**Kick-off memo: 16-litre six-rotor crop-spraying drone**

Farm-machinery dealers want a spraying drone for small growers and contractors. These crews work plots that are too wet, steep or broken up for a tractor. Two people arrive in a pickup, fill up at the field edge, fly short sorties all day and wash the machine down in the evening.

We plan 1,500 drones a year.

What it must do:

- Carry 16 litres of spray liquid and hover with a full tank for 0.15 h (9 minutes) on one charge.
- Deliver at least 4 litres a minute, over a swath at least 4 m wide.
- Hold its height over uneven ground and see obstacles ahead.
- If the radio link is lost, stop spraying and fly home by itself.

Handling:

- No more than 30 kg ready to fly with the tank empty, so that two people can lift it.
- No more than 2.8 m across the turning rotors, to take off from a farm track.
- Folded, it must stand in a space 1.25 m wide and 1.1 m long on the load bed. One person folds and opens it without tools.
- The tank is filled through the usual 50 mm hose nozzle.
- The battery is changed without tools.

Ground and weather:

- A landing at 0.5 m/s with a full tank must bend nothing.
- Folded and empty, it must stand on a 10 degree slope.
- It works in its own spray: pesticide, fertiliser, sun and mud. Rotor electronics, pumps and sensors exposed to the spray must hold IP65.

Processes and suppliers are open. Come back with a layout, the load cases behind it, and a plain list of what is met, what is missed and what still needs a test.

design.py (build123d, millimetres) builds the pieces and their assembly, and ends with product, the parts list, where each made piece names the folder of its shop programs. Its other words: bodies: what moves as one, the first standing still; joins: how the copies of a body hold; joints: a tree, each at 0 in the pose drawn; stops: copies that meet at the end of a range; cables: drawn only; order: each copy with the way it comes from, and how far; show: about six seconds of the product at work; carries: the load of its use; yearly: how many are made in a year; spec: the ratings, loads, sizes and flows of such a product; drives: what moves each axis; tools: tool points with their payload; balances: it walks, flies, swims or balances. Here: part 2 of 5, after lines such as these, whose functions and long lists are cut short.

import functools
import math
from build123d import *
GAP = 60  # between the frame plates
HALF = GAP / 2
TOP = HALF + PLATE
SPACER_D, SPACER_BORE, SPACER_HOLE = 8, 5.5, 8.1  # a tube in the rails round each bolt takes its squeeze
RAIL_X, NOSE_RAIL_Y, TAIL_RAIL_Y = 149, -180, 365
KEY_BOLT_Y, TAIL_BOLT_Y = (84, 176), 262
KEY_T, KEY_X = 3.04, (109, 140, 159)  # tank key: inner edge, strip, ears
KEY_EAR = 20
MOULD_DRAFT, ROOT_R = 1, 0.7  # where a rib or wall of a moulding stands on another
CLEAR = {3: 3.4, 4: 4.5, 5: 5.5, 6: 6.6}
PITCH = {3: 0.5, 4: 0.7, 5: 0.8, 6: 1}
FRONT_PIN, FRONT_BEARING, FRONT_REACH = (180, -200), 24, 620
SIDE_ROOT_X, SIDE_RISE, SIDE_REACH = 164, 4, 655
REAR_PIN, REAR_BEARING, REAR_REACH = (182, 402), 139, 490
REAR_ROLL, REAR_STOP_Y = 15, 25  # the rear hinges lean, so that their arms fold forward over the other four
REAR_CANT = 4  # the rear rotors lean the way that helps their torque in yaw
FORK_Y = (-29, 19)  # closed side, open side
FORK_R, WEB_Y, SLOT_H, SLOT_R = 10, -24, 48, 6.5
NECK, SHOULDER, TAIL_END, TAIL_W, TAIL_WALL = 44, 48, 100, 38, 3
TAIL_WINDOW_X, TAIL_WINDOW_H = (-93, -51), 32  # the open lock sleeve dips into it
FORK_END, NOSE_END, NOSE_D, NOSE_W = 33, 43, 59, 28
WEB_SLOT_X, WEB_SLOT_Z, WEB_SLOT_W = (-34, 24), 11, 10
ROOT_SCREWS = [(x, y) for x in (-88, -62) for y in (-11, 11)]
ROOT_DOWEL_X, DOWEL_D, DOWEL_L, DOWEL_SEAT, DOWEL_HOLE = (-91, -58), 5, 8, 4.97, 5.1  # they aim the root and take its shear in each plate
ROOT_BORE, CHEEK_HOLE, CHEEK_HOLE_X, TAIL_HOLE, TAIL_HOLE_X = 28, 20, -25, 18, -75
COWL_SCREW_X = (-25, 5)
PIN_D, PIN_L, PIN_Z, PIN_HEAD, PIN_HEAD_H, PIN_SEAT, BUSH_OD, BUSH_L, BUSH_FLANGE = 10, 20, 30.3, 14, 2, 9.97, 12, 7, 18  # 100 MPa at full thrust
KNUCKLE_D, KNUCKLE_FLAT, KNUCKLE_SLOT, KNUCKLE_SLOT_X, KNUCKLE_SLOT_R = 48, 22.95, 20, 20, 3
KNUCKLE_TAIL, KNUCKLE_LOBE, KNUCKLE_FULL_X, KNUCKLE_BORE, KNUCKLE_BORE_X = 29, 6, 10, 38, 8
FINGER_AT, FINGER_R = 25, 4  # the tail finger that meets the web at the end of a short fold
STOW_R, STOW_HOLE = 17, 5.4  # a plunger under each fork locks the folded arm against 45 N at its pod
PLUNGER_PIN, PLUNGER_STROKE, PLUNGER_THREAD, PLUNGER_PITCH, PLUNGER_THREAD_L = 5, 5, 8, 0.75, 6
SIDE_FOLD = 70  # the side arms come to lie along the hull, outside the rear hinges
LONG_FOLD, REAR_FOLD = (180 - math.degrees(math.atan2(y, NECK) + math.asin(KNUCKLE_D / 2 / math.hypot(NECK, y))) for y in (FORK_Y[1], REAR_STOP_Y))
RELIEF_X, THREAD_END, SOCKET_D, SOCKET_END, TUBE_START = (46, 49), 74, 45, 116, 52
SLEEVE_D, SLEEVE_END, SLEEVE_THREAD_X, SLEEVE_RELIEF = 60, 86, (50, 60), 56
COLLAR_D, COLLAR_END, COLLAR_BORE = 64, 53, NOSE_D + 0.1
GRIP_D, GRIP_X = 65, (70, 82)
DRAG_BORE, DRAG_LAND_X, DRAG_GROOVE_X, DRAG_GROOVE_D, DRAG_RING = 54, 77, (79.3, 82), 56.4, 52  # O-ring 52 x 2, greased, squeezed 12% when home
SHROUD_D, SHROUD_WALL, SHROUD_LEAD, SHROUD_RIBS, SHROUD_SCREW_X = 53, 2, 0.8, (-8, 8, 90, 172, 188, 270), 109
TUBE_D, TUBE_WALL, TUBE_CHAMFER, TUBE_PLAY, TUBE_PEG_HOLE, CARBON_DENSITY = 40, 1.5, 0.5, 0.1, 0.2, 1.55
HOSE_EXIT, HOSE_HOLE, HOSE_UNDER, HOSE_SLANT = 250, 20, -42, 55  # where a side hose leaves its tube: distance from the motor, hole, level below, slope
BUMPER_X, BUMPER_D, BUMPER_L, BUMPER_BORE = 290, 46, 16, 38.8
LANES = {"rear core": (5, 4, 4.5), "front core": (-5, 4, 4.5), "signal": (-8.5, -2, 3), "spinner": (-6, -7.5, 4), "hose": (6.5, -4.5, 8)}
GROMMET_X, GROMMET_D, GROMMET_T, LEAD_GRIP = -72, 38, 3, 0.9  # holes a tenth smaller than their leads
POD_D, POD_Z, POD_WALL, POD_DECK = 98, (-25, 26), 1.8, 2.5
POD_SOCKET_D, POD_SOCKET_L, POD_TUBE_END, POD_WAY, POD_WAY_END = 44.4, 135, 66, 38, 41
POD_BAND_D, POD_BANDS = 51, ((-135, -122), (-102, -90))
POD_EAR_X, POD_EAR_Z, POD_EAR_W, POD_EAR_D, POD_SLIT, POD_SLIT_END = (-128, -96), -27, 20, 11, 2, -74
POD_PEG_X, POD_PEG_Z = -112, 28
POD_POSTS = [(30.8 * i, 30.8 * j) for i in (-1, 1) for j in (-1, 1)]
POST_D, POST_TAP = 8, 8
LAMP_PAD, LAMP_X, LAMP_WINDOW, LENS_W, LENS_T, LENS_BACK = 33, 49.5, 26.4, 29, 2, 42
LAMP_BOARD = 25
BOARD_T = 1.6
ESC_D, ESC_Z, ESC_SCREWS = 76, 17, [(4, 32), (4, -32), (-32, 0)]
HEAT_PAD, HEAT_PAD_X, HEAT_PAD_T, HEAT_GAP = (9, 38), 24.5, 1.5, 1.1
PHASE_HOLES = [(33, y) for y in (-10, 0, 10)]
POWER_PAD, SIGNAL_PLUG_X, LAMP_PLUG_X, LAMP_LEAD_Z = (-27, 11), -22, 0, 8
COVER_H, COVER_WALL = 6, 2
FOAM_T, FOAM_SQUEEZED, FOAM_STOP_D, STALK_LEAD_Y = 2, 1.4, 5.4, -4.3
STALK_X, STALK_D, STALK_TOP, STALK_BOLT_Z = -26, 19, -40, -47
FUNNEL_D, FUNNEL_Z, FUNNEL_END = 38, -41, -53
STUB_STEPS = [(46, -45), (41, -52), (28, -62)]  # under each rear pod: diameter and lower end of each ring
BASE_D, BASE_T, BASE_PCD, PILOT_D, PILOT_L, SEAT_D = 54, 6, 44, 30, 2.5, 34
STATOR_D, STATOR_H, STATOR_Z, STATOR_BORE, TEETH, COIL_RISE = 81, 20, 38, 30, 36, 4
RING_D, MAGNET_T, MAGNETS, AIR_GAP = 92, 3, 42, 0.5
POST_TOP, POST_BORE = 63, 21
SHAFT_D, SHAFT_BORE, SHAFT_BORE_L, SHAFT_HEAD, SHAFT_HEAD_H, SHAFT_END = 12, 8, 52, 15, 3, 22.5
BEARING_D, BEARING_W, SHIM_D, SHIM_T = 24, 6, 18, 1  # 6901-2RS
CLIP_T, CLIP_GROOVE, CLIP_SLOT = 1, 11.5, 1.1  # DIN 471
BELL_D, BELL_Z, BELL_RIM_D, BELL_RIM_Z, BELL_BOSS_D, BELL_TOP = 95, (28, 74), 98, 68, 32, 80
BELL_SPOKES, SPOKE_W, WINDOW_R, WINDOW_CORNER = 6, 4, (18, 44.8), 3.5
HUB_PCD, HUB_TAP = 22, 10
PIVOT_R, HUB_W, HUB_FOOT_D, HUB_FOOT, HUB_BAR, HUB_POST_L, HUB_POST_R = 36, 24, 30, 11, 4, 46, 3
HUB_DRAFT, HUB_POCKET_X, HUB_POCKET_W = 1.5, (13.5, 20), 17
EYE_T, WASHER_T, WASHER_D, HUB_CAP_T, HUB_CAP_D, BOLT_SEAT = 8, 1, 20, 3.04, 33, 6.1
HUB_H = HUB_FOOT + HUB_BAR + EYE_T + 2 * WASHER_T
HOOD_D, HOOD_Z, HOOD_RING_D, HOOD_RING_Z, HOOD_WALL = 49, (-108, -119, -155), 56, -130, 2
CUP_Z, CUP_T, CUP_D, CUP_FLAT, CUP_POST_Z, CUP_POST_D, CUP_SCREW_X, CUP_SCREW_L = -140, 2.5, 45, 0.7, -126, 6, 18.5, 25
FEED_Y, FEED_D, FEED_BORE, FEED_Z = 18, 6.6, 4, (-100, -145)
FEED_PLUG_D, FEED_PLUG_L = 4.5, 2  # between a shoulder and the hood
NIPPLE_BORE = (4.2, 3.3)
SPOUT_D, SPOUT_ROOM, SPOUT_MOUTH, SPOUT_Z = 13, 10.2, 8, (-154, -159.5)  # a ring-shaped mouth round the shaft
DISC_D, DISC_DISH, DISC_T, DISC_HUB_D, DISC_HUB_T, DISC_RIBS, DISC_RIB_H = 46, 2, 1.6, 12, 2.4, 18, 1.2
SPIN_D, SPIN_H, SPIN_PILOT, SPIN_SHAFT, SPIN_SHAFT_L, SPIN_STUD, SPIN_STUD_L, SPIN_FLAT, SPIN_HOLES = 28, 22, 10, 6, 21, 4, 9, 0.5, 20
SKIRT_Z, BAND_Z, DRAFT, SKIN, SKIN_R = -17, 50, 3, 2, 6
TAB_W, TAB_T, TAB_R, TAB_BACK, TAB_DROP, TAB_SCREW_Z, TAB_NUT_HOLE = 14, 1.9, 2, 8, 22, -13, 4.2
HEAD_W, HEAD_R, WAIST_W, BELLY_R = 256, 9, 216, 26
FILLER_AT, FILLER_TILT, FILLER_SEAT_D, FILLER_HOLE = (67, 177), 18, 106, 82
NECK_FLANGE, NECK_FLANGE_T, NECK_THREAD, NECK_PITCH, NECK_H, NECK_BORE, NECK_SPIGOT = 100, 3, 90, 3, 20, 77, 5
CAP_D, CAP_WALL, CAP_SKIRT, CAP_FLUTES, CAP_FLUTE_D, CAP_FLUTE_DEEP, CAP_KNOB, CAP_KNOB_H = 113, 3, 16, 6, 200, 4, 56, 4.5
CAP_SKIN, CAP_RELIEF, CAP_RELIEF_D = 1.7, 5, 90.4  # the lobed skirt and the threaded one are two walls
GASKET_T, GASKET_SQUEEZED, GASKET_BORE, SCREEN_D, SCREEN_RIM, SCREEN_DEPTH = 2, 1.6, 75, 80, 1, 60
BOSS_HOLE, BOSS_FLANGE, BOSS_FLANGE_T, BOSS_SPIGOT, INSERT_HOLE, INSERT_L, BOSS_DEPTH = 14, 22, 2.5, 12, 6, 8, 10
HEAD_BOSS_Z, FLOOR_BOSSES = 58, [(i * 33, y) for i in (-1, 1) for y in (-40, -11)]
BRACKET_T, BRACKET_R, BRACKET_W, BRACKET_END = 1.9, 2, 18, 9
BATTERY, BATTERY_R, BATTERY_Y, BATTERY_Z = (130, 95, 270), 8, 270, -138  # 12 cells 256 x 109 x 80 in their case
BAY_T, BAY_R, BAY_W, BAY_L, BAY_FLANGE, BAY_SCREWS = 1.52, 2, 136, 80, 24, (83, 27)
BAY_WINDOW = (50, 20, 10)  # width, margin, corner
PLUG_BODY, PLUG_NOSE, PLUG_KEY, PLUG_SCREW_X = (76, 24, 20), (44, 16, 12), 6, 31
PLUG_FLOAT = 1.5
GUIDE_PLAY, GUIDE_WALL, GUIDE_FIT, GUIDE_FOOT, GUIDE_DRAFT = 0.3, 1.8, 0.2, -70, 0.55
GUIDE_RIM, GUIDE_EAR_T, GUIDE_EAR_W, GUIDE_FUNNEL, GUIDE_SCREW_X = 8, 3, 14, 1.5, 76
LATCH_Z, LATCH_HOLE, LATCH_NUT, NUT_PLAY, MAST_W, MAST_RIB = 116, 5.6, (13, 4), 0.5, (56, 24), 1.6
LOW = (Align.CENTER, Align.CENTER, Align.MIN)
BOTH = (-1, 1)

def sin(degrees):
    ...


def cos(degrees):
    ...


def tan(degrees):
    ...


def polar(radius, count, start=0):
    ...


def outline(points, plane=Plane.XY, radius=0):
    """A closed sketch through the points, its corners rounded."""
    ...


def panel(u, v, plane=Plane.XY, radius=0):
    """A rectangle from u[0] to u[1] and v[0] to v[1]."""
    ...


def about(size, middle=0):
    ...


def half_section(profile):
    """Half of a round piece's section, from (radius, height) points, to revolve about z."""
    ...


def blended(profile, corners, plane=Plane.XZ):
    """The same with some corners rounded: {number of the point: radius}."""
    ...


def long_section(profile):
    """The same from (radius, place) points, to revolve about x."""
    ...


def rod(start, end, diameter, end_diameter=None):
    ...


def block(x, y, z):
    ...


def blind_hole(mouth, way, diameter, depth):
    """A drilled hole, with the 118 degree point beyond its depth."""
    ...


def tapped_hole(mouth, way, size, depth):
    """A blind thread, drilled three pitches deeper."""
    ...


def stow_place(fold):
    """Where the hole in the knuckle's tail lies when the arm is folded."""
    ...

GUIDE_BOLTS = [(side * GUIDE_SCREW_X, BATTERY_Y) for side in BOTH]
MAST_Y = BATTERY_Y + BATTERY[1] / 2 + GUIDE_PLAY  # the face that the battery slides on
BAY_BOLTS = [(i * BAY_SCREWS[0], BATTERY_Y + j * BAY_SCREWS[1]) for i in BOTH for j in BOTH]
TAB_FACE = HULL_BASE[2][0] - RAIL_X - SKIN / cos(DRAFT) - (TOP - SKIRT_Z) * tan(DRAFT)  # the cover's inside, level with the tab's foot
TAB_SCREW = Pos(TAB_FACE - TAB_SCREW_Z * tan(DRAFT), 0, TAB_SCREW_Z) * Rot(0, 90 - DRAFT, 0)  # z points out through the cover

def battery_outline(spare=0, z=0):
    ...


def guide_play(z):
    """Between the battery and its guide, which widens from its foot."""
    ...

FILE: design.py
def make_rail_spacer():
    with BuildPart() as spacer:
        Cylinder(SPACER_D / 2, GAP)
        chamfer(spacer.edges().filter_by(GeomType.CIRCLE), 0.3)
        Hole(SPACER_BORE / 2)
    return spacer.part


def make_tank_key():
    """Slides under the ledge of the tank's head and carries it."""
    inner, strip, ears = (x - RAIL_X for x in KEY_X)
    half = (KEY_BOLT_Y[1] - KEY_BOLT_Y[0]) / 2
    side = [(inner, half + KEY_EAR), (strip - 12, half + KEY_EAR), (ears, half + KEY_EAR / 2), (ears, half - KEY_EAR / 2), (strip, half - KEY_EAR / 2)]
    with BuildPart() as key:
        extrude(outline(side + [(x, -y) for x, y in side[::-1]], radius=3), KEY_T, dir=(0, 0, 1))
        with Locations((0, half), (0, -half)):
            Hole(CLEAR[4] / 2)
    return key.part


BRACKET_FACE, BRACKET_EYE_Z = HEAD_W / 2 + BOSS_FLANGE_T - RAIL_X, HEAD_BOSS_Z - TOP - KEY_T


def make_tank_bracket():
    """Bolts the tank's head down on its key, so that it can't tip, lift or rub. The origin is under its foot, on the key's bolt."""
    top, t = BRACKET_EYE_Z + BRACKET_END, BRACKET_T
    with BuildPart() as bracket:
        with BuildSketch(Plane.XZ):
            with BuildLine():
                FilletPolyline((BRACKET_END, 0), (BRACKET_FACE, 0), (BRACKET_FACE, top), radius=BRACKET_R + t)
                FilletPolyline((BRACKET_END, t), (BRACKET_FACE + t, t), (BRACKET_FACE + t, top), radius=BRACKET_R)
                Line((BRACKET_END, 0), (BRACKET_END, t))
                Line((BRACKET_FACE, top), (BRACKET_FACE + t, top))
            make_face()
        extrude(amount=BRACKET_W / 2, both=True)
        Cylinder(CLEAR[5] / 2, 3 * t, mode=Mode.SUBTRACT)  # wide for its M4, to take up the moulding's scatter
        add(rod((BRACKET_FACE - 1, 0, BRACKET_EYE_Z), (BRACKET_FACE + 2 * t, 0, BRACKET_EYE_Z), CLEAR[6]), mode=Mode.SUBTRACT)
    return bracket.part


def make_cover_tab():
    """Its leg leans with the cover's wall."""
    corner, leg = (TAB_FACE - TAB_T * tan(DRAFT), TAB_T), (TAB_FACE + TAB_DROP * tan(DRAFT), -TAB_DROP)
    inner_leg = (leg[0] - TAB_T * cos(DRAFT), leg[1] - TAB_T * sin(DRAFT))
    inner_corner = (TAB_FACE - TAB_T / cos(DRAFT), 0)
    with BuildPart() as tab:
        with BuildSketch(Plane.XZ):
            with BuildLine():
                FilletPolyline((-TAB_BACK, TAB_T), corner, leg, radius=TAB_R + TAB_T)
                FilletPolyline(inner_leg, inner_corner, (-TAB_BACK, 0), radius=TAB_R)
                Line(leg, inner_leg)
                Line((-TAB_BACK, 0), (-TAB_BACK, TAB_T))
            make_face()
        extrude(amount=TAB_W / 2, both=True)
        Cylinder(CLEAR[5] / 2, 10, mode=Mode.SUBTRACT)
        with Locations(TAB_SCREW):
            Cylinder(TAB_NUT_HOLE / 2, 10, mode=Mode.SUBTRACT)
    return tab.part


def make_battery_bay():
    """A stirrup under the lower plate; the battery stands on its floor."""
    def line(inset):
        x, floor, roof = BAY_W / 2 + inset, BATTERY_Z - inset, -TOP - inset
        return [(-BAY_W / 2 - BAY_FLANGE, roof), (-x, roof), (-x, floor), (x, floor), (x, roof), (BAY_W / 2 + BAY_FLANGE, roof)]
    with BuildPart() as bay:
        with BuildSketch(Plane.XZ):
            with BuildLine():
                FilletPolyline(*line(0), radius=[BAY_R + BAY_T, BAY_R, BAY_R, BAY_R + BAY_T])
                FilletPolyline(*line(BAY_T), radius=[BAY_R, BAY_R + BAY_T, BAY_R + BAY_T, BAY_R])
                for k in (0, -1):
                    Line(line(0)[k], line(BAY_T)[k])
            make_face()
        extrude(amount=BAY_L / 2, both=True)
        wide, margin, radius = BAY_WINDOW
        extrude(panel(about(wide), (BATTERY_Z + margin, -TOP - margin), Plane.YZ, radius), BAY_W, both=True, mode=Mode.SUBTRACT)
        extrude(panel(about(PLUG_NOSE[0] + 2 * PLUG_FLOAT), about(PLUG_NOSE[1] + 2 * PLUG_FLOAT), Plane.XY.offset(BATTERY_Z), 2), 5, both=True, mode=Mode.SUBTRACT)
        with Locations(*[(x, y - BATTERY_Y, -TOP) for x, y in BAY_BOLTS], *[(k * PLUG_SCREW_X, 0, BATTERY_Z) for k in BOTH]):
            Cylinder(CLEAR[4] / 2, 6, mode=Mode.SUBTRACT)
    return bay.part


def make_battery_guide():
    """A sleeve through both plates: it leads the battery onto its connector and takes its side loads. The mast carries the latch, whose nut lies between two ribs."""
    mouth, face, top = TOP + GUIDE_EAR_T, MAST_Y - BATTERY_Y, LATCH_Z + MAST_W[1] / 2
    web = (face + LATCH_NUT[1], face + PLUNGER_THREAD_L)
    def mast(z, wide):
        lean = (LATCH_Z - z) * tan(GUIDE_DRAFT)
        with BuildSketch(Plane.XY.offset(z)) as section:
            add(panel(about(wide), (web[0] - lean, web[1] + lean)))
            with Locations(*[(k * (LATCH_NUT[0] / 2 + NUT_PLAY + MAST_RIB / 2), web[0]) for k in BOTH]):
                Rectangle(MAST_RIB + 2 * lean, 2 * (MAST_RIB + lean))
            fillet(section.vertices().group_by(Axis.Y)[1].sort_by(Axis.X)[1:-1], ROOT_R)
        return section.sketch
    with BuildPart() as guide:
        with BuildSketch(Plane.XY.offset(TOP)):
            add(battery_outline(GUIDE_RIM))
            SlotCenterToCenter(2 * GUIDE_SCREW_X, GUIDE_EAR_W)
        extrude(amount=GUIDE_EAR_T, taper=MOULD_DRAFT)
        extrude(battery_outline(guide_play(TOP) + GUIDE_WALL, TOP), TOP - GUIDE_FOOT, dir=(0, 0, -1), taper=GUIDE_DRAFT)
        with BuildPart(mode=Mode.SUBTRACT) as relief:  # the corner under the rim is rounded into it, clear of the plate's edge
            extrude(battery_outline(guide_play(TOP) + GUIDE_WALL + 3 * ROOT_R, TOP), ROOT_R + 0.1, dir=(0, 0, 1))
            extrude(battery_outline(guide_play(TOP) + GUIDE_WALL, TOP), ROOT_R + 0.1, dir=(0, 0, 1), taper=-GUIDE_DRAFT, mode=Mode.SUBTRACT)
            fillet(relief.edges().group_by(Axis.Z)[-1], ROOT_R)
        extrude(battery_outline(guide_play(mouth), mouth), mouth - GUIDE_FOOT, dir=(0, 0, -1), taper=GUIDE_DRAFT, mode=Mode.SUBTRACT)
        chamfer(guide.faces().sort_by(Axis.Z)[-1].inner_wires()[0].edges(), GUIDE_FUNNEL)
        loft([mast(z, wide) for z, wide in zip((TOP + 1, top), MAST_W)], ruled=True)
        fillet(guide.edges(Select.NEW).group_by(Axis.Y)[-1], ROOT_R)
        with Locations(*[(x, 0, TOP) for x, _ in GUIDE_BOLTS]):
            Cylinder(CLEAR[4] / 2, 3 * GUIDE_EAR_T, mode=Mode.SUBTRACT)
        add(rod((0, face, LATCH_Z), (0, web[1] + 1, LATCH_Z), PLUNGER_THREAD + 0.4), mode=Mode.SUBTRACT)
    return guide.part


# ================================================================ fold joint
def tail_place(rise, roll):
    """The root's tail lies level between the plates while its fork rises, or leans about the arm."""
    return Pos(-SHOULDER, 0, 0) * Rot(roll, rise, 0) * Pos(SHOULDER, 0, 0)


def fork_slot(stock=0):
    return panel((stock - NECK, NOSE_END + 30), about(SLOT_H - 2 * stock), Plane.XZ.offset(-WEB_Y), SLOT_R)


def web_slots():
    with BuildSketch(Plane.XZ.offset(-WEB_Y)) as slots:
        with Locations(*[(sum(WEB_SLOT_X) / 2, k * WEB_SLOT_Z) for k in BOTH]):
            SlotOverall(WEB_SLOT_X[1] - WEB_SLOT_X[0], WEB_SLOT_W)
    return slots.sketch


def tail_room(rise, roll, past=0):
    """The cables' way: the inside of the box, and a round hole through the fork's back wall."""
    with BuildPart() as room:
        extrude(panel(about(TAIL_W - 2 * TAIL_WALL), about(SLOT_H), Plane.YZ.offset(-SHOULDER - 2), TAIL_WALL), SHOULDER + 2 - TAIL_END - past)
        add(rod((-TAIL_END, 0, 0), (3 - NECK, 0, 0), ROOT_BORE))
    return room.part.moved(tail_place(rise, roll))


def root_casting(rise, roll, stock=0):
    """A box between the frame's plates, and a fork that is open to the side that the arm folds to; stock lies on the faces that fit."""
    tail, mitre = tail_place(rise, roll), Plane((-SHOULDER, 0, 0), z_dir=(cos(rise / 2), 0, -sin(rise / 2)))
    with BuildPart() as box:
        add(block((-TAIL_END, 0), about(TAIL_W), about(GAP)).moved(tail))
        split(bisect_by=mitre, keep=Keep.BOTTOM)
        add(block((-TAIL_END, -SHOULDER - 2), about(TAIL_W), about(GAP + 2 * stock)).moved(tail))
    with BuildPart() as part:
        add(block((-TAIL_END, FORK_END + stock), FORK_Y, about(GAP)))
        fillet(part.edges().filter_by(Axis.X).group_by(Axis.Y)[0], FORK_R)
        split(bisect_by=mitre)
        add(box.part)
        add(block((FORK_END, NOSE_END), about(NOSE_W), about(GAP)))  # two noses, over which the sleeve screws home
        if roll:  # the back wall reaches out to stop the folded arm
            add(block((-SHOULDER, -NECK), (0, REAR_STOP_Y), about(GAP)))
        extrude(fork_slot(stock), GAP, dir=(0, 1, 0), mode=Mode.SUBTRACT)
        extrude(panel(TAIL_WINDOW_X, about(TAIL_WINDOW_H), Plane(tail_place(rise, 0) * Rot(90, 0, 0)), SLOT_R), TAIL_W, both=True, mode=Mode.SUBTRACT)
        extrude(web_slots(), 10, mode=Mode.SUBTRACT)
        add(tail_room(rise, roll), mode=Mode.SUBTRACT)
    return part.part


def root_fold(rise, roll):
    return SIDE_FOLD if rise else REAR_FOLD if roll else LONG_FOLD


def root(rise, roll):
    """The noses are cut round. Holes: bush seats (H7, in line), lightening holes, M8 x 0.75 for the plunger, M4 and dowels for the plates, M3 for the cowl."""
    tail, fold, r = tail_place(rise, roll), root_fold(rise, roll), NOSE_D / 2
    with BuildPart() as part:
        add(root_casting(rise, roll))
        revolve(long_section([(r, FORK_END), (r, NOSE_END - 0.4), (r - 0.4, NOSE_END), (GAP, NOSE_END), (GAP, FORK_END)]), Axis.X, mode=Mode.SUBTRACT)
        for place, size in ((Pos(), BUSH_OD), (Pos(CHEEK_HOLE_X, 0), CHEEK_HOLE), (Pos(*stow_place(fold)), PLUNGER_THREAD), (tail * Pos(TAIL_HOLE_X, 0), TAIL_HOLE),
                            *((tail * Pos(*at), 4) for at in ROOT_SCREWS), *((tail * Pos(x, 0), DOWEL_SEAT) for x in ROOT_DOWEL_X)):
            with Locations(place):
                Cylinder(size / 2, 2 * GAP, mode=Mode.SUBTRACT)
        for x in COWL_SCREW_X * (fold == LONG_FOLD):
            add(rod((x, FORK_Y[0], 0), (x, WEB_Y, 0), 3), mode=Mode.SUBTRACT)
    return part.part


def make_corner_root():
    """At the frame's two front corners, either way up."""
    return root(0, 0)


def make_right_root():
    return root(SIDE_RISE, 0)


def make_left_root():
    return root(-SIDE_RISE, 0)


def make_right_rear_root():
    return root(0, REAR_ROLL)


def make_left_rear_root():
    return root(0, -REAR_ROLL)


KNUCKLE_OUTSIDE = [(SOCKET_D / 2 - 0.5, SOCKET_END), (SOCKET_D / 2, SOCKET_END - 0.5), (SOCKET_D / 2, THREAD_END), (KNUCKLE_D / 2 - 1, THREAD_END),
                   (KNUCKLE_D / 2, THREAD_END - 1), (KNUCKLE_D / 2, RELIEF_X[1]), (SOCKET_D / 2, RELIEF_X[1]), (SOCKET_D / 2, RELIEF_X[0]), (KNUCKLE_D / 2, RELIEF_X[0]),
                   (KNUCKLE_D / 2, -KNUCKLE_TAIL)]
TUBE_SEAT = TUBE_D + TUBE_PLAY  # a glue line in the knuckle, a sliding fit in the pod
KNUCKLE_INSIDE = [(TUBE_SEAT / 2 + 0.5, SOCKET_END), (TUBE_SEAT / 2, SOCKET_END - 0.5), (TUBE_SEAT / 2, TUBE_START), (KNUCKLE_BORE / 2, TUBE_START),
                  (KNUCKLE_BORE / 2, KNUCKLE_BORE_X)]


def knuckle_plan(fold):
    """Seen from above: a lobe round the plunger's hole, and for a short fold the finger that stops it."""
    lean = 270 - fold - math.degrees(math.acos((-WEB_Y - FINGER_R) / FINGER_AT))
    rounds = sorted([(180, STOW_R, KNUCKLE_LOBE)] + [(lean, FINGER_AT, FINGER_R)] * (fold < LONG_FOLD))
    circles = [((reach * cos(angle), reach * sin(angle)), radius) for angle, reach, radius in rounds]
    far = Vector(KNUCKLE_FULL_X, KNUCKLE_D / 2 + 1)
    def tangent(a, b):
        (p, r), (q, s) = (Vector(*a[0]), a[1]), (Vector(*b[0]), b[1])
        normal = (q - p).normalized().rotate(Axis.Z, -math.degrees(math.acos((r - s) / (q - p).length)))
        return p + normal * r, q + normal * s
    chain = [((far.X, far.Y), 0), *circles, ((far.X, -far.Y), 0)]
    lines = [tangent(a, b) for a, b in zip(chain, chain[1:])]
    with BuildSketch() as plan:
        with BuildLine():
            for line in lines:
                Line(*line)
            for before, after, (_, radius) in zip(lines, lines[1:], chain[1:]):
                RadiusArc(before[1], after[0], -radius)
            Polyline(lines[-1][1], (SOCKET_END + 1, -far.Y), (SOCKET_END + 1, far.Y), far)
        make_face()
    return plan.sketch


def knuckle_slot():
    """The cables cross the pin's axis here."""
    return panel((-60, KNUCKLE_SLOT_X), about(KNUCKLE_SLOT), Plane.XZ, KNUCKLE_SLOT_R)


def knuckle(fold):
    """M48 x 2 for the lock sleeve; the tube is bonded in its socket."""
    with BuildPart() as part:
        revolve(long_section(KNUCKLE_OUTSIDE + [(0, -KNUCKLE_TAIL), (0, KNUCKLE_BORE_X)] + KNUCKLE_INSIDE[::-1]), Axis.X)
        extrude(knuckle_plan(fold), KNUCKLE_D, both=True, mode=Mode.INTERSECT)
        for k in BOTH:
            add(block((-60, RELIEF_X[0] + 1), about(60), sorted((k * KNUCKLE_FLAT, k * HALF))), mode=Mode.SUBTRACT)
        extrude(knuckle_slot(), KNUCKLE_D, both=True, mode=Mode.SUBTRACT)
        for x, size in ((0, PIN_SEAT), (-STOW_R, STOW_HOLE), (SHROUD_SCREW_X, 3)):  # the pins' press fit, the plunger's hole, M3
            with Locations((x, 0, 0)):
                Cylinder(size / 2, 2 * KNUCKLE_D, mode=Mode.SUBTRACT)
    return part.part


def make_corner_knuckle():
    return knuckle(LONG_FOLD)


def make_knuckle():
    return knuckle(SIDE_FOLD)


SLEEVE_OUTSIDE = [(COLLAR_D / 2 - 0.5, FORK_END), (COLLAR_D / 2, FORK_END + 0.5), (COLLAR_D / 2, COLLAR_END), (SLEEVE_D / 2, COLLAR_END), (SLEEVE_D / 2, GRIP_X[0]),
                  (COLLAR_D / 2, GRIP_X[0]), (GRIP_D / 2, GRIP_X[0] + 0.5), (GRIP_D / 2, GRIP_X[1] - 1), (GRIP_D / 2 - 1, GRIP_X[1]), (SLEEVE_D / 2, GRIP_X[1]),
                  (SLEEVE_D / 2, SLEEVE_END - 0.5), (SLEEVE_D / 2 - 0.5, SLEEVE_END)]
SLEEVE_INSIDE = [(COLLAR_BORE / 2 + 0.5, FORK_END), (COLLAR_BORE / 2, FORK_END + 0.5), (COLLAR_BORE / 2, SLEEVE_THREAD_X[0]), (KNUCKLE_D / 2, SLEEVE_THREAD_X[0]),
                 (KNUCKLE_D / 2, SLEEVE_THREAD_X[1]), (SLEEVE_RELIEF / 2, SLEEVE_THREAD_X[1]), (SLEEVE_RELIEF / 2, DRAG_LAND_X), (DRAG_BORE / 2, DRAG_LAND_X),
                 (DRAG_BORE / 2, DRAG_GROOVE_X[0]), (DRAG_GROOVE_D / 2, DRAG_GROOVE_X[0]), (DRAG_GROOVE_D / 2, DRAG_GROOVE_X[1]), (DRAG_BORE / 2, DRAG_GROOVE_X[1]),
                 (DRAG_BORE / 2, SLEEVE_END - 0.5), (DRAG_BORE / 2 + 0.5, SLEEVE_END)]


def make_lock_sleeve():
    """Screws over the fork's noses and against its end, which takes the play out of the hinge. An O-ring keeps it from shaking loose; the grip is knurled."""
    with BuildPart() as sleeve:
        revolve(long_section(SLEEVE_OUTSIDE + SLEEVE_INSIDE[::-1]), Axis.X)
    return sleeve.part


SHROUD_L, SHROUD_DRAFT = SOCKET_END - THREAD_END, 0.6


def make_shroud():
    """Covers the knuckle's socket, and stops the sleeve when it is undone. z runs along the arm."""
    lean, bore = SHROUD_L * tan(SHROUD_DRAFT), SHROUD_D / 2 - SHROUD_WALL
    with BuildPart() as shroud:
        revolve(half_section([(SHROUD_D / 2 - 0.5, 0), (SHROUD_D / 2, SHROUD_LEAD), (SHROUD_D / 2 - lean, SHROUD_L + SHROUD_WALL),
                              (TUBE_D / 2 + 0.5, SHROUD_L + SHROUD_WALL), (TUBE_D / 2 + 0.4, SHROUD_L), (bore - lean, SHROUD_L), (bore, 0)]), Axis.Z)
        with BuildSketch(Plane.XY.offset(SHROUD_L)):  # ribs centre it, and carry the screws' heads
            with Locations(*[Rot(0, 0, turn) * Pos(bore - 1, 0) for turn in SHROUD_RIBS]):
                Rectangle(2 * (bore - 1 - SOCKET_D / 2 - 0.05), 1.6)
        extrude(amount=-14, taper=0.6)
        fillet(shroud.faces().sort_by(Axis.Z)[-1].outer_wire().edges(), 1.5)
        add(rod((-SHROUD_D, 0, SHROUD_SCREW_X - THREAD_END), (SHROUD_D, 0, SHROUD_SCREW_X - THREAD_END), CLEAR[3]), mode=Mode.SUBTRACT)
    return shroud.part


def tube_holes(reach, hose, twist):
    """Place along the arm, size, and angles from the top: the tips of the shroud's screws, the pod's peg (left or right), the hose's way out."""
    return [(SHROUD_SCREW_X, 3 + TUBE_PEG_HOLE, (0, 180)), (reach + POD_PEG_X, 4 + TUBE_PEG_HOLE, {-twist, twist})] + [(reach - HOSE_EXIT, HOSE_HOLE, (180,))] * hose


def arm_tube(reach, hose=False, twist=0):
    with BuildPart() as tube:
        add(rod((TUBE_START, 0, 0), (reach - POD_TUBE_END, 0, 0), TUBE_D))
        chamfer(tube.edges().filter_by(GeomType.CIRCLE), TUBE_CHAMFER)
        add(rod((0, 0, 0), (reach, 0, 0), TUBE_D - 2 * TUBE_WALL), mode=Mode.SUBTRACT)
        for x, size, angles in tube_holes(reach, hose, twist):
            for angle in angles:
                add(rod((x, 0, 0), (x, TUBE_D * sin(angle), TUBE_D * cos(angle)), size), mode=Mode.SUBTRACT)
    return tube.part


def make_front_tube():
    return arm_tube(FRONT_REACH)


def make_side_tube():
    return arm_tube(SIDE_REACH, True)


def make_rear_tube():
    return arm_tube(REAR_REACH, twist=REAR_ROLL - REAR_CANT)


def lead_grommet(leads):
    """Squeezed into the tube's far end, it grips each lead and keeps spray out of the pod. The leads are threaded through before they are soldered or crimped. z runs along the arm."""
    with BuildPart() as grommet:
        with BuildSketch():
            Circle(GROMMET_D / 2)
            for y, z, size in list(LANES.values())[:leads]:
                with Locations((-z, y)):
                    Circle(LEAD_GRIP * size / 2, mode=Mode.SUBTRACT)
        extrude(amount=GROMMET_T / 2, both=True)
    return grommet.part


def make_rear_grommet():
    return lead_grommet(3)


def make_arm_grommet():
    return lead_grommet(4)


def make_arm_bumper():
    """A rubber band on each side arm, which guards it from the folded front arm."""
    with BuildPart() as band:
        revolve(half_section([(BUMPER_BORE / 2, 0), (BUMPER_D / 2, 0), (BUMPER_D / 2 - 0.3, BUMPER_L), (BUMPER_BORE / 2, BUMPER_L)]), Axis.Z)
    return band.part


# ================================================================ pod
POD_ROOF = POD_Z[1] - POD_DECK


def pod_outside():
    """The solid shape that the two halves of the wax die give."""
    with BuildPart() as pod:
        with Locations((0, 0, POD_Z[0])):
            Cylinder(POD_D / 2, POD_Z[1] - POD_Z[0], align=LOW)
        fillet(pod.edges().sort_by(Axis.Z)[-1], 1.5)
        profile, r, band = [(0, -POD_SOCKET_L)], POD_SOCKET_D / 2, POD_BAND_D / 2
        for a, b in POD_BANDS:
            profile += [(r, a - 2)] * (a > -POD_SOCKET_L) + [(band - 1, a), (band, a + 1), (band, b - 1), (band - 1, b), (r, b + 2)]
        revolve(long_section(profile + [(r, -60), (r + 1.5, -48), (r + 1.5, -36), (0, -36)]), Axis.X)
        for x in POD_EAR_X:
            extrude(panel(about(POD_EAR_D, x), (POD_EAR_Z - POD_EAR_D / 2, -10), Plane.XZ, POD_EAR_D / 2 - 0.5), POD_EAR_W / 2, both=True)
        add(rod((POD_PEG_X, 0, 0), (POD_PEG_X, 0, POD_PEG_Z), 11))
        extrude(panel(about(LAMP_PAD), about(LAMP_PAD), Plane.YZ.offset(LAMP_X), 5), -8)
    return pod.part

def pod_room():
    """What the core leaves: the controller's room, with posts for the cover and the board, and the pad that takes its heat."""
    with BuildPart() as room:
        with BuildSketch(Plane.XY.offset(POD_ROOF)) as plan:
            Circle(POD_D / 2 - POD_WALL)
            with PolarLocations(math.hypot(*POD_POSTS[0]) + 4, 4, 45):
                SlotCenterToCenter(8, POST_D, mode=Mode.SUBTRACT)
            fillet(plan.vertices().filter_by(lambda corner: abs(corner.Y) > 1 and math.hypot(corner.X, corner.Y) > POD_D / 2 - POD_WALL - 0.01), 1.5)
        extrude(amount=POD_Z[0] - POD_ROOF - 1)
        fillet(room.edges().group_by(Axis.Z)[-1], 1)
        with Locations(*[(x, y, ESC_Z) for x, y in ESC_SCREWS]):
            Cylinder(7 / 2, 10, align=LOW, mode=Mode.SUBTRACT)
        extrude(panel(about(HEAT_PAD[0], HEAT_PAD_X), about(HEAT_PAD[1]), Plane.XY.offset(ESC_Z + HEAT_GAP), 2), 10, dir=(0, 0, 1), mode=Mode.SUBTRACT)
    return room.part


def lamp_window(out=1):
    with BuildPart() as window:
        extrude(panel(about(LAMP_WINDOW), about(LAMP_WINDOW), Plane.YZ.offset(LAMP_X + out), 3), -9 - out)
    return window.part


def pod_slit():
    return block((-POD_SOCKET_L - 1, POD_SLIT_END), about(POD_SLIT), (-40, -15))


def pod_casting():
    with BuildPart() as pod:
        add(pod_outside())
        for room in (pod_room(), lamp_window(), pod_slit(), rod((-POD_SOCKET_L, 0, 0), (-POD_WAY_END, 0, 0), POD_WAY)):
            add(room, mode=Mode.SUBTRACT)
    return pod.part


def make_pod():
    """Motor mount, controller housing and split tube clamp in one casting. Motor, tube, screws and phase wires go in with sealant."""
    with BuildPart() as pod:
        add(pod_casting())
        add(rod((-POD_SOCKET_L, 0, 0), (-POD_TUBE_END, 0, 0), TUBE_SEAT), mode=Mode.SUBTRACT)
        add(rod((-POD_SOCKET_L, 0, 0), (2 * TUBE_CHAMFER - POD_SOCKET_L, 0, 0), TUBE_SEAT + 2 * TUBE_CHAMFER, TUBE_SEAT - 2 * TUBE_CHAMFER), mode=Mode.SUBTRACT)
        with Locations((0, 0, POD_Z[1])):
            Hole(PILOT_D / 2, POD_DECK + 0.5)
            with Locations(*polar(BASE_PCD / 2, 4, 45)):
                Hole(CLEAR[4] / 2, POD_DECK + 0.5)
            with Locations(*PHASE_HOLES):
                Hole(4 / 2, POD_DECK + 0.5)
        for x, y in ESC_SCREWS:
            add(rod((x, y, ESC_Z), (x, y, POD_Z[1]), 3), mode=Mode.SUBTRACT)  # M3
        for x, y in POD_POSTS:
            add(tapped_hole((x, y, POD_Z[0]), (0, 0, 1), 3, POST_TAP), mode=Mode.SUBTRACT)
        for x in POD_EAR_X:
            add(rod((x, -POD_EAR_W, POD_EAR_Z), (x, 0, POD_EAR_Z), CLEAR[4]), mode=Mode.SUBTRACT)
            add(rod((x, 0, POD_EAR_Z), (x, POD_EAR_W, POD_EAR_Z), 4), mode=Mode.SUBTRACT)  # M4
        add(rod((POD_PEG_X, 0, 0), (POD_PEG_X, 0, POD_PEG_Z), 4), mode=Mode.SUBTRACT)  # M4, against twisting
    return pod.part


COVER_FLOOR, COVER_RIM = POD_Z[0] - COVER_H, POD_Z[0] - FOAM_SQUEEZED


def pod_lid():
    """Shuts the pod from below."""
    high, r, w = COVER_RIM - COVER_FLOOR, POD_D / 2, COVER_WALL
    with BuildPart() as lid:
        revolve(blended([(0, COVER_FLOOR), (r - 0.3, COVER_FLOOR), (r, COVER_RIM), (r - w, COVER_RIM), (r - w - 0.2, COVER_FLOOR + w), (0, COVER_FLOOR + w)],
                        {1: 1.5 * w, 4: w / 2}), Axis.Z)
        with Locations(*[(x, y, COVER_FLOOR + 1) for x, y in POD_POSTS]):
            Cone(POST_D / 2, POST_D / 2 - 0.1, high - 1, align=LOW)
            Cone(FOAM_STOP_D / 2 + 0.1, FOAM_STOP_D / 2, COVER_H - 1, align=LOW)  # the screws clamp these, not the foam
        with Locations(*[(x, y, POD_Z[0]) for x, y in POD_POSTS]):
            Hole(CLEAR[3] / 2, COVER_H)
    return lid.part


def make_pod_cover():
    """Its funnel takes the stalk."""
    s, w, axis = STALK_D / 2 + 0.1, COVER_WALL, Axis((STALK_X, 0, 0), (0, 0, 1))
    outside = [(0, COVER_FLOOR + 1), (FUNNEL_D / 2 + 0.6, COVER_FLOOR + 1), (FUNNEL_D / 2 + 0.6, COVER_FLOOR), (FUNNEL_D / 2, COVER_FLOOR), (s + w + 0.3, FUNNEL_Z),
               (s + w, FUNNEL_END), (0, FUNNEL_END)]
    inside = [(0, COVER_RIM), (FUNNEL_D / 2 - 1, COVER_RIM), (FUNNEL_D / 2 - 1.1, COVER_FLOOR + w), (s - 2, STALK_TOP + 1.6), (s - 2.05, STALK_TOP), (s - 0.05, STALK_TOP),
              (s + 0.1, FUNNEL_END), (0, FUNNEL_END)]
    with BuildPart() as cover:
        add(pod_lid())
        revolve(blended(outside, {3: w / 2, 4: 2 * w}).moved(Pos(STALK_X, 0, 0)), axis)
        revolve(half_section(inside).moved(Pos(STALK_X, 0, 0)), axis, mode=Mode.SUBTRACT)
        add(rod((STALK_X - 20, 0, STALK_BOLT_Z), (STALK_X + 20, 0, STALK_BOLT_Z), CLEAR[3]), mode=Mode.SUBTRACT)
    return cover.part


def stub_section(top, wall=0):
    """The stub's outside, or with its wall the room in it."""
    profile = [(0, top)]
    for size, z in STUB_STEPS:
        profile += [(size / 2 - wall, profile[-1][1]), (size / 2 - wall - 0.4, z + wall)]
    return blended(profile + [(0, profile[-1][1])], dict.fromkeys(range(2, len(profile)), COVER_WALL / 2))


def make_rear_pod_cover():
    """A closed, ringed stub in place of the funnel keeps the pod off the ground and the folded arms."""
    with BuildPart() as cover:
        add(pod_lid())
        revolve(stub_section(COVER_FLOOR + 1), Axis.Z)
        fillet(cover.edges(Select.NEW), COVER_WALL / 2)
        revolve(stub_section(COVER_RIM, COVER_WALL), Axis.Z, mode=Mode.SUBTRACT)
    return cover.part


def make_pod_gasket():
    """A closed-cell disc across the pod's whole mouth; the atomiser's lead is pulled through it."""
    with BuildPart() as gasket:
        with BuildSketch():
            Circle(POD_D / 2)
            with Locations(*POD_POSTS):
                Circle(FOAM_STOP_D / 2, mode=Mode.SUBTRACT)
            with Locations((STALK_X, STALK_LEAD_Y)):
                Circle(LEAD_GRIP * LANES["spinner"][2] / 2, mode=Mode.SUBTRACT)
        extrude(amount=FOAM_T / 2, both=True)
    return gasket.part


def make_lens():
    """z points out of the pod, from the face that it seats on."""
    plug, deep = LAMP_WINDOW - 0.3, LAMP_X - LENS_BACK
    with BuildPart() as lens:
        extrude(panel(about(LENS_W), about(LENS_W), radius=4), LENS_T, dir=(0, 0, 1), taper=3)
        chamfer(lens.edges().group_by(Axis.Z)[-1], 0.8)
        extrude(panel(about(plug), about(plug), radius=3), deep, dir=(0, 0, -1), taper=1)
        with BuildPart(mode=Mode.SUBTRACT) as room:
            extrude(panel(about(plug - 3.6), about(plug - 3.6), Plane.XY.offset(-deep), 1.5), deep, dir=(0, 0, 1), taper=1)
            fillet(room.edges().group_by(Axis.Z)[-1], LENS_T / 2)
    return lens.part


def make_lamp_board():
    with BuildPart() as board:
        extrude(panel(about(LAMP_BOARD), about(LAMP_BOARD), radius=3), BOARD_T, dir=(0, 0, 1))
    return board.part


def make_speed_controller():
    """Lies parts down, its bare side against the heat pad."""
    with BuildPart() as board:
        Cylinder(ESC_D / 2, BOARD_T, align=LOW)
        with Locations(*ESC_SCREWS):
            Cylinder(3.2 / 2, 10, mode=Mode.SUBTRACT)
        with Locations(*[(POWER_PAD[0], k * POWER_PAD[1]) for k in BOTH]):
            Cylinder(3.75 / 2, 10, mode=Mode.SUBTRACT)  # 12 AWG
        with Locations(*PHASE_HOLES):
            Cylinder(3 / 2, 10, mode=Mode.SUBTRACT)  # 14 AWG
    return board.part


# ================================================================ motor
BASE_Z = POD_Z[1]
BELL_ROOF = POST_TOP + SHIM_T
RING_Z = (STATOR_Z - 1, STATOR_Z + STATOR_H + 1)
STATOR_SEAT, RING_SEAT = STATOR_BORE - 0.04, RING_D + 0.06  # glue lines
BELL_BORE, BEARING_SEAT = SHAFT_D - 0.03, BEARING_D - 0.01  # press fits
BASE_OUTSIDE = [(STATOR_SEAT / 2 - 0.5, POST_TOP), (STATOR_SEAT / 2, POST_TOP - 0.5), (STATOR_SEAT / 2, STATOR_Z), (SEAT_D / 2, STATOR_Z), (SEAT_D / 2, BASE_Z + BASE_T),
                (BASE_D / 2 - 0.5, BASE_Z + BASE_T), (BASE_D / 2, BASE_Z + BASE_T - 0.5), (BASE_D / 2, BASE_Z), (PILOT_D / 2 - 0.05, BASE_Z),
                (PILOT_D / 2 - 0.05, BASE_Z - PILOT_L + 0.5), (PILOT_D / 2 - 0.55, BASE_Z - PILOT_L)]
BASE_INSIDE = [(BEARING_D / 2 + 0.5, POST_TOP), (BEARING_SEAT / 2, POST_TOP - 0.5), (BEARING_SEAT / 2, POST_TOP - BEARING_W), (POST_BORE / 2, POST_TOP - BEARING_W),
               (POST_BORE / 2, BASE_Z + BEARING_W), (BEARING_SEAT / 2, BASE_Z + BEARING_W), (BEARING_SEAT / 2, BASE_Z - PILOT_L + 0.5),
               (BEARING_D / 2 + 0.5, BASE_Z - PILOT_L)]


def make_motor_base():
    """Carries the stator outside and both bearings inside (seats M7)."""
    with BuildPart() as base:
        revolve(half_section(BASE_OUTSIDE + BASE_INSIDE[::-1]), Axis.Z)
        with Locations(*[(x, y, BASE_Z + BASE_T) for x, y in polar(BASE_PCD / 2, 4, 45)]):
            Hole(4 / 2, BASE_T)  # M4
    return base.part


CLIP_Z = BASE_Z - SHIM_T - CLIP_T
SHAFT_OUTSIDE = [(SHAFT_D / 2 - 0.5, SHAFT_END), (SHAFT_D / 2, SHAFT_END + 0.5), (SHAFT_D / 2, CLIP_Z + CLIP_T - CLIP_SLOT),
                 (CLIP_GROOVE / 2, CLIP_Z + CLIP_T - CLIP_SLOT), (CLIP_GROOVE / 2, CLIP_Z + CLIP_T), (SHAFT_D / 2, CLIP_Z + CLIP_T), (SHAFT_D / 2, BELL_TOP),
                 (SHAFT_HEAD / 2 - 0.03, BELL_TOP), (SHAFT_HEAD / 2 - 0.03, BELL_TOP + SHAFT_HEAD_H - 0.5), (SHAFT_HEAD / 2 - 0.53, BELL_TOP + SHAFT_HEAD_H)]


def make_motor_shaft():
    """Ground to k5. Its head takes the lift from the bell and centres the hub; the bore is blind, so that no rain runs into the pod."""
    with BuildPart() as shaft:
        revolve(half_section(SHAFT_OUTSIDE + [(0, BELL_TOP + SHAFT_HEAD_H), (0, SHAFT_END)]), Axis.Z)
        add(blind_hole((0, 0, SHAFT_END), (0, 0, 1), SHAFT_BORE, SHAFT_BORE_L), mode=Mode.SUBTRACT)
    return shaft.part


BELL_OUTSIDE = [(BELL_D / 2 - 0.4, BELL_Z[0]), (BELL_D / 2, BELL_Z[0] + 0.4), (BELL_D / 2, BELL_RIM_Z - 1.5), (BELL_RIM_D / 2, BELL_RIM_Z),
                (BELL_RIM_D / 2, BELL_Z[1] - 2), (BELL_RIM_D / 2 - 2, BELL_Z[1]), (BELL_BOSS_D / 2, BELL_Z[1]), (BELL_BOSS_D / 2, BELL_TOP - 0.5),
                (BELL_BOSS_D / 2 - 0.5, BELL_TOP)]
BELL_INSIDE = [(RING_SEAT / 2 + 0.4, BELL_Z[0]), (RING_SEAT / 2, BELL_Z[0] + 0.4), (RING_SEAT / 2, RING_Z[1]), (RING_D / 2 - 1, RING_Z[1]), (RING_D / 2 - 1, BELL_ROOF),
               (BELL_BORE / 2, BELL_ROOF), (BELL_BORE / 2, BELL_TOP)]


def bell_windows():
    with BuildSketch() as windows:
        Circle(WINDOW_R[1])
        Circle(WINDOW_R[0], mode=Mode.SUBTRACT)
        with PolarLocations(WINDOW_R[1] / 2, BELL_SPOKES):
            Rectangle(WINDOW_R[1] + 2, SPOKE_W, mode=Mode.SUBTRACT)
        fillet(windows.vertices(), WINDOW_CORNER)
    return windows.sketch


def make_bell():
    """The rotor's cup; its spokes fan the windings."""
    with BuildPart() as bell:
        revolve(half_section(BELL_OUTSIDE + BELL_INSIDE[::-1]), Axis.Z)
        extrude(bell_windows().moved(Pos(0, 0, BELL_ROOF - 1)), BELL_TOP, dir=(0, 0, 1), mode=Mode.SUBTRACT)
        with Locations(*[(x, y, BELL_TOP) for x, y in polar(HUB_PCD / 2, 4, 45)]):
            Hole(4 / 2, HUB_TAP)  # M4
            Hole((4 - PITCH[4]) / 2, BELL_TOP - BELL_ROOF)
    return bell.part


def stator_laminations():
    tip = STATOR_D / 2
    with BuildSketch() as sheet:
        Circle(tip - 13)
        Circle(tip - 17, mode=Mode.SUBTRACT)
        Circle(STATOR_BORE / 2 + 2.5)
        with PolarLocations(tip / 2, 6):
            Rectangle(12, 4)
        Circle(STATOR_BORE / 2, mode=Mode.SUBTRACT)
        with PolarLocations(0, TEETH):
            Polygon((tip - 14, -1.3), (tip - 1.4, -1.3), (tip - 1, -2.7), (tip - 0.1, -2.7), (tip - 0.1, 2.7), (tip - 1, 2.7), (tip - 1.4, 1.3), (tip - 14, 1.3),
                    align=None)
    return sheet.sketch


def make_stator_core():
    with BuildPart() as core:
        extrude(stator_laminations().moved(Pos(0, 0, STATOR_Z)), STATOR_H, dir=(0, 0, 1))
    return core.part


def make_stator_winding():
    """A coil round each tooth, joined by the ring of phase links under them."""
    tip, foot = STATOR_D / 2, STATOR_Z - COIL_RISE
    with BuildPart() as winding:
        with BuildSketch(Plane.XY.offset(foot)):
            with PolarLocations(0, TEETH):
                Polygon((tip - 12.6, -2.2), (tip - 1.8, -3), (tip - 1.8, 3), (tip - 12.6, 2.2), align=None)
        extrude(amount=STATOR_H + 2 * COIL_RISE)
        with PolarLocations(tip - 7, TEETH):
            with Locations((0, 0, STATOR_Z)):
                Box(14, 2.6, STATOR_H, align=LOW, mode=Mode.SUBTRACT)
        revolve(half_section([(tip - 10, foot - 1), (tip - 5, foot - 1), (tip - 5, foot + 1), (tip - 10, foot + 1)]), Axis.Z)
    return winding.part


def make_magnet_ring():
    bore = STATOR_D / 2 + AIR_GAP
    with BuildPart() as ring:
        with BuildSketch(Plane.XY.offset(RING_Z[0])):
            Circle(RING_D / 2)
            Circle(bore + MAGNET_T, mode=Mode.SUBTRACT)
            with PolarLocations(bore + MAGNET_T / 2 + 0.1, MAGNETS):
                Rectangle(MAGNET_T + 0.2, 5)
        extrude(amount=RING_Z[1] - RING_Z[0])
    return ring.part


def hub_outline():
    with BuildSketch() as bar:
        SlotCenterToCenter(2 * PIVOT_R, HUB_W)
    return bar.sketch


HUB_HOLES = [(at, CLEAR[4]) for at in polar(HUB_PCD / 2, 4, 45)] + [((k * PIVOT_R, 0), BOLT_SEAT) for k in BOTH]


def hub_casting(stock=0):
    """Foot on the bell, bar under the blades, and a cored post whose corners stop them."""
    with BuildPart() as hub:
        extrude(hub_outline().moved(Pos(0, 0, HUB_FOOT)), HUB_BAR, dir=(0, 0, 1), taper=HUB_DRAFT)
        extrude(panel(about(HUB_POST_L), about(HUB_W - 0.4), Plane.XY.offset(HUB_FOOT + HUB_BAR), HUB_POST_R), HUB_H - HUB_FOOT - HUB_BAR, dir=(0, 0, 1), taper=HUB_DRAFT)
        with BuildSketch(Plane.XY.offset(HUB_FOOT)) as foot:
            Circle(HUB_FOOT_D / 2)
            Rectangle(HUB_FOOT_D, HUB_W, mode=Mode.INTERSECT)
            fillet(foot.vertices().filter_by(lambda corner: abs(corner.Y) > 1), HUB_POST_R)
        extrude(amount=HUB_FOOT + stock, dir=(0, 0, -1), taper=HUB_DRAFT)
        for k in BOTH:
            extrude(panel(sorted(k * x for x in HUB_POCKET_X), about(HUB_POCKET_W), Plane.XY.offset(HUB_H), 2), HUB_H - HUB_FOOT - HUB_BAR, dir=(0, 0, -1),
                    taper=2 * HUB_DRAFT, mode=Mode.SUBTRACT)
        for z in (-stock, HUB_H):  # the bore is cored from both ends
            add(rod((0, 0, z), (0, 0, HUB_FOOT), SHAFT_HEAD - 0.8, SHAFT_HEAD - 1.6), mode=Mode.SUBTRACT)
    return hub.part


def make_hub():
    with BuildPart() as hub:
        add(hub_casting())
        for at, size in HUB_HOLES + [((0, 0), SHAFT_HEAD)]:
            with Locations(at):
                Cylinder(size / 2, 3 * HUB_H, mode=Mode.SUBTRACT)
    return hub.part


def make_hub_cap():
    with BuildPart() as cap:
        with BuildSketch() as plan:
            add(hub_outline())
            Circle(HUB_CAP_D / 2)
            fillet(plan.vertices().filter_by(lambda corner: 1 < abs(corner.X) < HUB_CAP_D / 2 - 1), 8)
        extrude(amount=HUB_CAP_T)
        for at, size in HUB_HOLES + [((0, 0), 9)]:
            with Locations(at):
                Cylinder(size / 2, 3 * HUB_CAP_T, mode=Mode.SUBTRACT)
    return cap.part


# ================================================================ atomiser
def stalk_sections():
    neck, roof, rim = HOOD_Z
    r, h, ring, w = STALK_D / 2, HOOD_D / 2, HOOD_RING_D / 2, HOOD_WALL
    outside = [(0, STALK_TOP), (r - 0.1, STALK_TOP), (r + 1.1, neck), (h - 1, roof), (h + 0.3, HOOD_RING_Z + 2.5), (ring - 0.05, HOOD_RING_Z + 2), (ring, HOOD_RING_Z),
               (h + 0.6, HOOD_RING_Z), (h + 0.3, rim), (0, rim)]
    inside = [(0, STALK_TOP), (r - 0.1 - w, STALK_TOP), (r + 1.1 - w, neck - 1), (h - w - 0.7, roof - 1), (h - w + 0.2, HOOD_RING_Z), (h - w + 0.5, rim), (0, rim)]
    return outside, inside


def make_stalk():
    """Stalk and motor hood in one moulding."""
    outside, inside = stalk_sections()
    with BuildPart() as stalk:
        revolve(blended(outside, {2: HOOD_WALL, 3: 1.5 * HOOD_WALL, 4: HOOD_WALL / 2, 7: HOOD_WALL / 2}), Axis.Z)
        revolve(blended(inside, {2: 2 * HOOD_WALL, 3: HOOD_WALL / 2}), Axis.Z, mode=Mode.SUBTRACT)
        for k in BOTH:  # bosses for the feed cup
            add(rod((k * CUP_SCREW_X, 0, CUP_POST_Z), (k * CUP_SCREW_X, 0, HOOD_Z[1] + 6), CUP_POST_D - 0.2, CUP_POST_D + 0.2))
            add(rod((k * CUP_SCREW_X, 0, CUP_POST_Z), (k * CUP_SCREW_X, 0, CUP_POST_Z + 9.5), 2.3), mode=Mode.SUBTRACT)
        add(rod((0, FEED_Y, HOOD_Z[0]), (0, FEED_Y, HOOD_Z[1] - 1), FEED_D + 0.7, FEED_D + 0.4), mode=Mode.SUBTRACT)  # for the cup's nipple
        add(rod((-20, 0, STALK_BOLT_Z), (20, 0, STALK_BOLT_Z), CLEAR[3]), mode=Mode.SUBTRACT)
    return stalk.part


FEED_PLUG_Y = CUP_D / 2 - 0.3
SPOUT_INSIDE = [(0, CUP_Z), (SPOUT_ROOM / 2, CUP_Z), (SPOUT_ROOM / 2 - 0.2, SPOUT_Z[0] + 1), (SPOUT_MOUTH / 2 + 0.1, SPOUT_Z[0] - 2), (SPOUT_MOUTH / 2, SPOUT_Z[1]), (0, SPOUT_Z[1])]


def cross_passage():
    return rod((0, 0, FEED_Z[1]), (0, CUP_D, FEED_Z[1]), FEED_BORE).fuse(rod((0, FEED_PLUG_Y - FEED_PLUG_L, FEED_Z[1]), (0, CUP_D, FEED_Z[1]), FEED_PLUG_D))


def make_feed_cup():
    """Shuts the motor's dry room off from the spray, and leads the liquid from its nipple to a ring-shaped mouth over the middle of the disc.
    A pressed plug shuts the outer end of the cross passage."""
    under, (throat, mouth), (tip, cross), rim, spout = CUP_Z - CUP_T, SPOUT_Z, FEED_Z, CUP_D / 2, SPOUT_D / 2
    duct = [(-FEED_D / 2 - 0.2, under + 1), (-FEED_D / 2, cross - FEED_D / 2), (FEED_D / 2, cross - FEED_D / 2), (FEED_D / 2 + 0.2, under + 1)]
    with BuildPart() as cup:
        extrude(outline(duct, Plane.XZ), rim, dir=(0, 1, 0))
        fillet(cup.edges().filter_by(Axis.Y).group_by(Axis.Z)[0], FEED_D / 2 - 0.3)
        add(rod((0, 0, CUP_Z), (0, 0, throat), CUP_D - 0.2, CUP_D - 0.6), mode=Mode.INTERSECT)
        revolve(blended([(0, CUP_Z), (rim, CUP_Z), (rim - 0.05, under), (spout, under), (spout - 0.2, throat), (SPOUT_MOUTH / 2 + 1.2, mouth), (0, mouth)], {3: 0.6}), Axis.Z)
        split(bisect_by=Plane((0, CUP_FLAT - rim, 0), z_dir=(0, 1, 0)))  # a flat takes the gate's scar, and lets the room weep
        with Locations(*[(k * CUP_SCREW_X, 0, CUP_Z) for k in BOTH]):
            Cone(CUP_POST_D / 2 + 0.2, CUP_POST_D / 2, CUP_POST_Z - CUP_Z, align=LOW)
        add(rod((0, FEED_Y, CUP_Z), (0, FEED_Y, tip), FEED_D + 0.4, FEED_D - 0.4))
        add(rod((0, FEED_Y, tip), (0, FEED_Y, cross), *NIPPLE_BORE), mode=Mode.SUBTRACT)
        add(cross_passage(), mode=Mode.SUBTRACT)
        revolve(half_section(SPOUT_INSIDE), Axis.Z, mode=Mode.SUBTRACT)
        for x in (CUP_SCREW_X, SPIN_HOLES / 2):
            for k in BOTH:
                add(rod((k * x, 0, under), (k * x, 0, CUP_Z), CLEAR[3]), mode=Mode.SUBTRACT)
                add(rod((k * x, 0, CUP_Z), (k * x, 0, CUP_POST_Z), CLEAR[3], CLEAR[3] + 0.3), mode=Mode.SUBTRACT)
    return cup.part


def stud_outline(play=0):
    """The end of the atomiser's shaft, with the flat that drives the disc."""
    with BuildSketch() as stud:
        Circle(SPIN_STUD / 2 + play)
        with Locations((SPIN_STUD / 2 - SPIN_FLAT + play, 0)):
            Rectangle(SPIN_STUD, SPIN_STUD, align=(Align.MIN, Align.CENTER), mode=Mode.SUBTRACT)
    return stud.sketch


def make_spray_disc():
    """A shallow saucer, fed at its hub; ribs carry the film out to the whole rim. z points down in use, from the shaft's shoulder."""
    hub, rim = DISC_HUB_D / 2, DISC_D / 2
    with BuildPart() as disc:
        revolve(half_section([(0, 0), (hub, 0), (rim - 0.1, -DISC_DISH), (rim, DISC_T - DISC_DISH), (hub, DISC_T), (hub - 1, DISC_HUB_T), (0, DISC_HUB_T)]), Axis.Z)
        rib = half_section([(hub + 1.5, 0.3), (hub + 3, -DISC_RIB_H), (rim - 0.8, -DISC_DISH - DISC_RIB_H), (rim - 0.5, 0.3 - DISC_DISH)])
        for k in range(DISC_RIBS):
            extrude(rib.rotate(Axis.Z, k * 360 / DISC_RIBS), 0.5, both=True)
        extrude(stud_outline(0.05), 2 * DISC_HUB_T, both=True, mode=Mode.SUBTRACT)
    return disc.part


# ================================================================ tank fittings
NECK_OUTSIDE = [(NECK_THREAD / 2 - 1.8, NECK_H), (NECK_THREAD / 2, NECK_H - 1.8), (NECK_THREAD / 2, NECK_FLANGE_T + 5), (NECK_THREAD / 2 - 2.2, NECK_FLANGE_T + 5),
                (NECK_THREAD / 2 - 2.2, NECK_FLANGE_T), (NECK_FLANGE / 2, NECK_FLANGE_T), (NECK_FLANGE / 2, 0), (FILLER_HOLE / 2 - 0.1, 0),
                (FILLER_HOLE / 2 - 0.1, 0.5 - NECK_SPIGOT), (FILLER_HOLE / 2 - 0.6, -NECK_SPIGOT)]
SCREEN_Z = NECK_H - SCREEN_RIM - 0.2  # the screen's rim lies under the face that the gasket seals on
NECK_INSIDE = [(SCREEN_D / 2 + 0.2, NECK_H), (SCREEN_D / 2 + 0.2, SCREEN_Z), (NECK_BORE / 2, SCREEN_Z), (NECK_BORE / 2, -NECK_SPIGOT)]


def make_filler_neck():
    """Spin-welded into the tank; M90 x 3."""
    with BuildPart() as neck:
        revolve(half_section(NECK_OUTSIDE + NECK_INSIDE[::-1]), Axis.Z)
    return neck.part


CAP_ROOF = NECK_H + GASKET_SQUEEZED
CAP_RIM, CAP_TOP = CAP_ROOF - CAP_SKIRT, CAP_ROOF + CAP_WALL
CAP_FLUTES_AT = polar(CAP_D / 2 + CAP_FLUTE_D / 2 - CAP_FLUTE_DEEP, CAP_FLUTES, 180 / CAP_FLUTES)


def cap_lobes(wall=0):
    with BuildSketch(Plane.XY.offset(CAP_RIM)) as lobes:
        Circle(CAP_D / 2 - wall)
        with Locations(*CAP_FLUTES_AT):
            Circle(CAP_FLUTE_D / 2 + wall, mode=Mode.SUBTRACT)
        fillet(lobes.vertices(), 8 - wall)
    return lobes.sketch


def cap_moulding():
    """A raised crown, and six lobes for a gloved hand."""
    r, knob, crown = NECK_THREAD / 2, CAP_KNOB / 2, CAP_TOP + CAP_KNOB_H
    with BuildPart() as cap:
        extrude(cap_lobes(), CAP_TOP - CAP_RIM, taper=MOULD_DRAFT)
        fillet(cap.edges().group_by(Axis.Z)[-1], CAP_WALL)
        revolve(blended([(0, CAP_ROOF), (knob + 3, CAP_ROOF), (knob + 3, CAP_TOP), (knob, CAP_TOP), (knob - 0.5, crown), (0, crown)], {3: 1, 4: 2}), Axis.Z)
        with BuildPart(mode=Mode.SUBTRACT) as hollow:
            extrude(cap_lobes(CAP_SKIN), CAP_SKIRT, taper=MOULD_DRAFT)
            add(rod((0, 0, CAP_RIM), (0, 0, CAP_ROOF), 2 * (r + CAP_WALL - 0.4), 2 * (r + CAP_WALL - 0.2)), mode=Mode.SUBTRACT)
            fillet(hollow.edges().group_by(Axis.Z)[-1], CAP_SKIN / 2)
        add(rod((0, 0, CAP_RIM), (0, 0, CAP_ROOF), NECK_THREAD - 3.6, NECK_THREAD - 4), mode=Mode.SUBTRACT)
        revolve(blended([(0, CAP_ROOF), (knob - CAP_WALL + 0.5, CAP_ROOF), (knob - CAP_WALL, crown - CAP_WALL), (0, crown - CAP_WALL)], {2: CAP_WALL / 2}), Axis.Z,
                mode=Mode.SUBTRACT)
    return cap.part


def make_filler_cap():
    with BuildPart() as cap:
        add(cap_moulding())
        add(rod((0, 0, CAP_RIM), (0, 0, CAP_ROOF), NECK_THREAD), mode=Mode.SUBTRACT)
        add(rod((0, 0, CAP_ROOF - CAP_RELIEF), (0, 0, CAP_ROOF), CAP_RELIEF_D), mode=Mode.SUBTRACT)
    return cap.part


def make_cap_gasket():
    """Springs into the relief behind the cap's thread."""
    with BuildPart() as gasket:
        with BuildSketch():
            Circle(CAP_RELIEF_D / 2)
            Circle(GASKET_BORE / 2, mode=Mode.SUBTRACT)
        extrude(amount=GASKET_T)
    return gasket.part
